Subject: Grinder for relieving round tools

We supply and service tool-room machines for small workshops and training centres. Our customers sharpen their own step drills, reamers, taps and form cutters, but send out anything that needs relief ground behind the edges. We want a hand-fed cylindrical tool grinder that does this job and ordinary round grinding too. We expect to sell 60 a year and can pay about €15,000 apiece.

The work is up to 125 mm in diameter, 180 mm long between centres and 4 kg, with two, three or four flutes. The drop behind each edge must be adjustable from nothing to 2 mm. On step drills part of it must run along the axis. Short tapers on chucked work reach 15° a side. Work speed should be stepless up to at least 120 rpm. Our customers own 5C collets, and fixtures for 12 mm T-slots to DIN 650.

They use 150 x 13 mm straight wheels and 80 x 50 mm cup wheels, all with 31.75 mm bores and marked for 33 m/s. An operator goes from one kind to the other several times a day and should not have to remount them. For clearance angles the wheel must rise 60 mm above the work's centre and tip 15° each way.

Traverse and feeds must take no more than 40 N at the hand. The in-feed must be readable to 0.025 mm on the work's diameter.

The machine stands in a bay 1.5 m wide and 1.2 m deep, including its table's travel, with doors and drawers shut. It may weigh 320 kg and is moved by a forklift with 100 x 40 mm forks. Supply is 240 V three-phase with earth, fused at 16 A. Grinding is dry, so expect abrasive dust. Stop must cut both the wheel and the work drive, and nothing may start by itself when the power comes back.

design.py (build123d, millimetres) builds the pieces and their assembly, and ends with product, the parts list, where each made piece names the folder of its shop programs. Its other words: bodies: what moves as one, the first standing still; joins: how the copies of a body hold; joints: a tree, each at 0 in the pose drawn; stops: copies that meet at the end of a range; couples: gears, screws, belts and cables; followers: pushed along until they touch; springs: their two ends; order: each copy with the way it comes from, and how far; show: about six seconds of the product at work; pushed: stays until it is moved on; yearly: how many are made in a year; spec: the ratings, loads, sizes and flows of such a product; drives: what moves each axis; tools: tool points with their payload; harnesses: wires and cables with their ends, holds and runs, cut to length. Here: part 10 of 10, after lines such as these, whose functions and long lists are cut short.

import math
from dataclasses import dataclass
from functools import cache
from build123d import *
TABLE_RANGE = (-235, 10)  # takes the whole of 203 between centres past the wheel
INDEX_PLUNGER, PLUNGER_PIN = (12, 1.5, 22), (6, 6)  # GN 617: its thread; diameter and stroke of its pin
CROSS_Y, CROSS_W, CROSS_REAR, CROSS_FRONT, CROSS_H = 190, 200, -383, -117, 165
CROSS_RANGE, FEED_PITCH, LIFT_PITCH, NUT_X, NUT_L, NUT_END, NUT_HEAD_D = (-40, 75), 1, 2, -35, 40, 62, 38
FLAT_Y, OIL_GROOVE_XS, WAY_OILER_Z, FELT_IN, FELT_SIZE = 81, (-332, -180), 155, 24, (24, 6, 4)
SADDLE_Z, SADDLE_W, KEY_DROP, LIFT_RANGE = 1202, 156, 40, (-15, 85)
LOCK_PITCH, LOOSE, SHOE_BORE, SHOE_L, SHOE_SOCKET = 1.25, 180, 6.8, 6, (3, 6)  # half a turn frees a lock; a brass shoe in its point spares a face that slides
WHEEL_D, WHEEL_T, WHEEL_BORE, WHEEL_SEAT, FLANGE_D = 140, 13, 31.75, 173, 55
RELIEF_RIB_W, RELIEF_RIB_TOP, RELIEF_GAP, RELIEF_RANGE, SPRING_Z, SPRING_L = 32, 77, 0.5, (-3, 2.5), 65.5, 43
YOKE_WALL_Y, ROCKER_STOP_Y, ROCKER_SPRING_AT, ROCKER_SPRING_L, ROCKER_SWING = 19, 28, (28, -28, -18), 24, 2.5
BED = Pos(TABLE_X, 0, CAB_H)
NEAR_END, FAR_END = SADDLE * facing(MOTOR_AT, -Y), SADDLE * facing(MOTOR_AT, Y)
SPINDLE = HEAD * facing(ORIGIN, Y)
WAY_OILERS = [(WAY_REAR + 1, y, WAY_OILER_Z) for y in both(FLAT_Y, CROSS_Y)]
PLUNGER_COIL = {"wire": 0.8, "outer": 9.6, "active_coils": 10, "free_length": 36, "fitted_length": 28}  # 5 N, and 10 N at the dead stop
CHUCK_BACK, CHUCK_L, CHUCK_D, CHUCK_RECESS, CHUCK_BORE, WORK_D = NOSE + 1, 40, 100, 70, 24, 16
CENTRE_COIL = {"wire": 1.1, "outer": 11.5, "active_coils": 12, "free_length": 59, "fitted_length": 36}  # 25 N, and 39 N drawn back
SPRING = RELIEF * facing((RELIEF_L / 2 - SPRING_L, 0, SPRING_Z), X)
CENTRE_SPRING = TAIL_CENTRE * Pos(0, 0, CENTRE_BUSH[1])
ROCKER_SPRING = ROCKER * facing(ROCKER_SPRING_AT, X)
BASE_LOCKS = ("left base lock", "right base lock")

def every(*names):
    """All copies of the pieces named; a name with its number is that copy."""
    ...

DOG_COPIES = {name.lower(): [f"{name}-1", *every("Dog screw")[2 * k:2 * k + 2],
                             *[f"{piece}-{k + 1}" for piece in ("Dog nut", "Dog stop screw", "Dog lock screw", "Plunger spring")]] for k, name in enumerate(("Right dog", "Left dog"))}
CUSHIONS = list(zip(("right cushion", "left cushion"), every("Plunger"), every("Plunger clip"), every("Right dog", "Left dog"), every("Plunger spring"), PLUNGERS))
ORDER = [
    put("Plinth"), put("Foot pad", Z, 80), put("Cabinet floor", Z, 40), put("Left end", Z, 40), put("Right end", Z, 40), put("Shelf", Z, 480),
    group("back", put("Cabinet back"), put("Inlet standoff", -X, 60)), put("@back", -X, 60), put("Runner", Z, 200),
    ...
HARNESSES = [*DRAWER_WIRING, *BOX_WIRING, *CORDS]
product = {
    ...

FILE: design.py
    "springs": [{"copy": copy, "from": [seat, list(place.position)], "to": [pushed, list((place * Pos(0, 0, length)).position)]} for copy, seat, pushed, place, length in (
        ("Return spring-1", "slide base", "relief slide", SPRING, SPRING_L), ("Rocker spring-1", "rocker", "yoke", ROCKER_SPRING, ROCKER_SPRING_L),
        ("Centre spring-1", "frame", "tail centre", CENTRE_SPRING, CENTRE_COIL["fitted_length"]),
        *[(spring, on, name, place, PLUNGER_COIL["fitted_length"]) for on, (name, *_, spring, place) in zip(DOG_COPIES, CUSHIONS)])],
    "harnesses": HARNESSES,
    "drives": [{"joint": "wheel", "by": every("Wheel motor", "Wheel motor shaft"), "rated": 1.0, "peak": 2.2, "speed": 3450 * 6, "brake": False},
               {"joint": "work motor", "by": every("Gearmotor", "Gearmotor shaft"), "rated": 5, "peak": 9, "speed": 110 * 6, "brake": False}],
    "tools": [{"on": "Chuck-1", "at": list((SPINDLE * Pos(0, 0, CHUCK_BACK + CHUCK_L + 15)).position), "payload_kg": 5},
              {"on": "Grinding wheel-1", "at": list((NEAR_END * Pos(0, 0, WHEEL_SEAT + WHEEL_T / 2)).position), "payload_kg": 0}],
    "order": ORDER,
    "show": [{"move": {"lever": 56, "wheel": 1800}, "seconds": 1.2},
             {"move": {"lever plunger": PLUNGER_PIN[1], "wheel": 2000}, "seconds": 0.2}, {"move": {"lever setting": -60, "wheel": 2500}, "seconds": 0.5},
             {"move": {"lever plunger": 0, "wheel": 2700}, "seconds": 0.2},
             {"move": {"cross wheel": 19000, "work motor": 264, "wheel": 3600}, "seconds": 1.5},
             {"move": {"lever": 80, "work motor": 792, "wheel": 6000}, "seconds": 2, "steady": True},
             {"move": {"cross wheel": -4000, "height lock": LOOSE, "tilt lock": LOOSE, "swivel bolt": LOOSE, "index pin": 10, **dict.fromkeys(BASE_LOCKS, LOOSE)}, "seconds": 1},
             {"move": {"lift wheel": 10800, "tilt": 15, "swivel": 30, "taper": -12}, "seconds": 1.5}],
    "spec": {"grams": 270000,
             "size": [853, 1008, 1648], "volts": 240, "watts": 700,
             "work": [{"drive": drive, "by": "hand", "out": out, "travel": span[1] - span[0], "newtons": newtons} for drive, out, span, newtons in (
                 ("lever", "table", TABLE_RANGE, 100), ("cross wheel", "cross", CROSS_RANGE, 300), ("lift wheel", "height", LIFT_RANGE, 300))],
             "loads": [{"on": "Grinding wheel-1", "newtons": 50, "way": [-1, 0, 0]}, {"on": "Chuck-1", "newtons": 50, "way": [0, 0, -1]}],  # the grinding force, and work of 5 kg
             "flows": [{"of": "way oil", "bar": 0, "in": list((BED * Pos(x + 9, y, z)).position), "out": list((BED * Pos(OIL_GROOVE_XS[0], y, CROSS_H - 2)).position), "bore": 2.5}
                       for x, y, z in WAY_OILERS],
             "mates": [["Spindle-1", "5C spindle"], ["Table-1", "T-slot 12"], ["Inner flange-1", "wheel arbor 31.75"], ["Chuck plate-1", "back plate 100"]]},
}
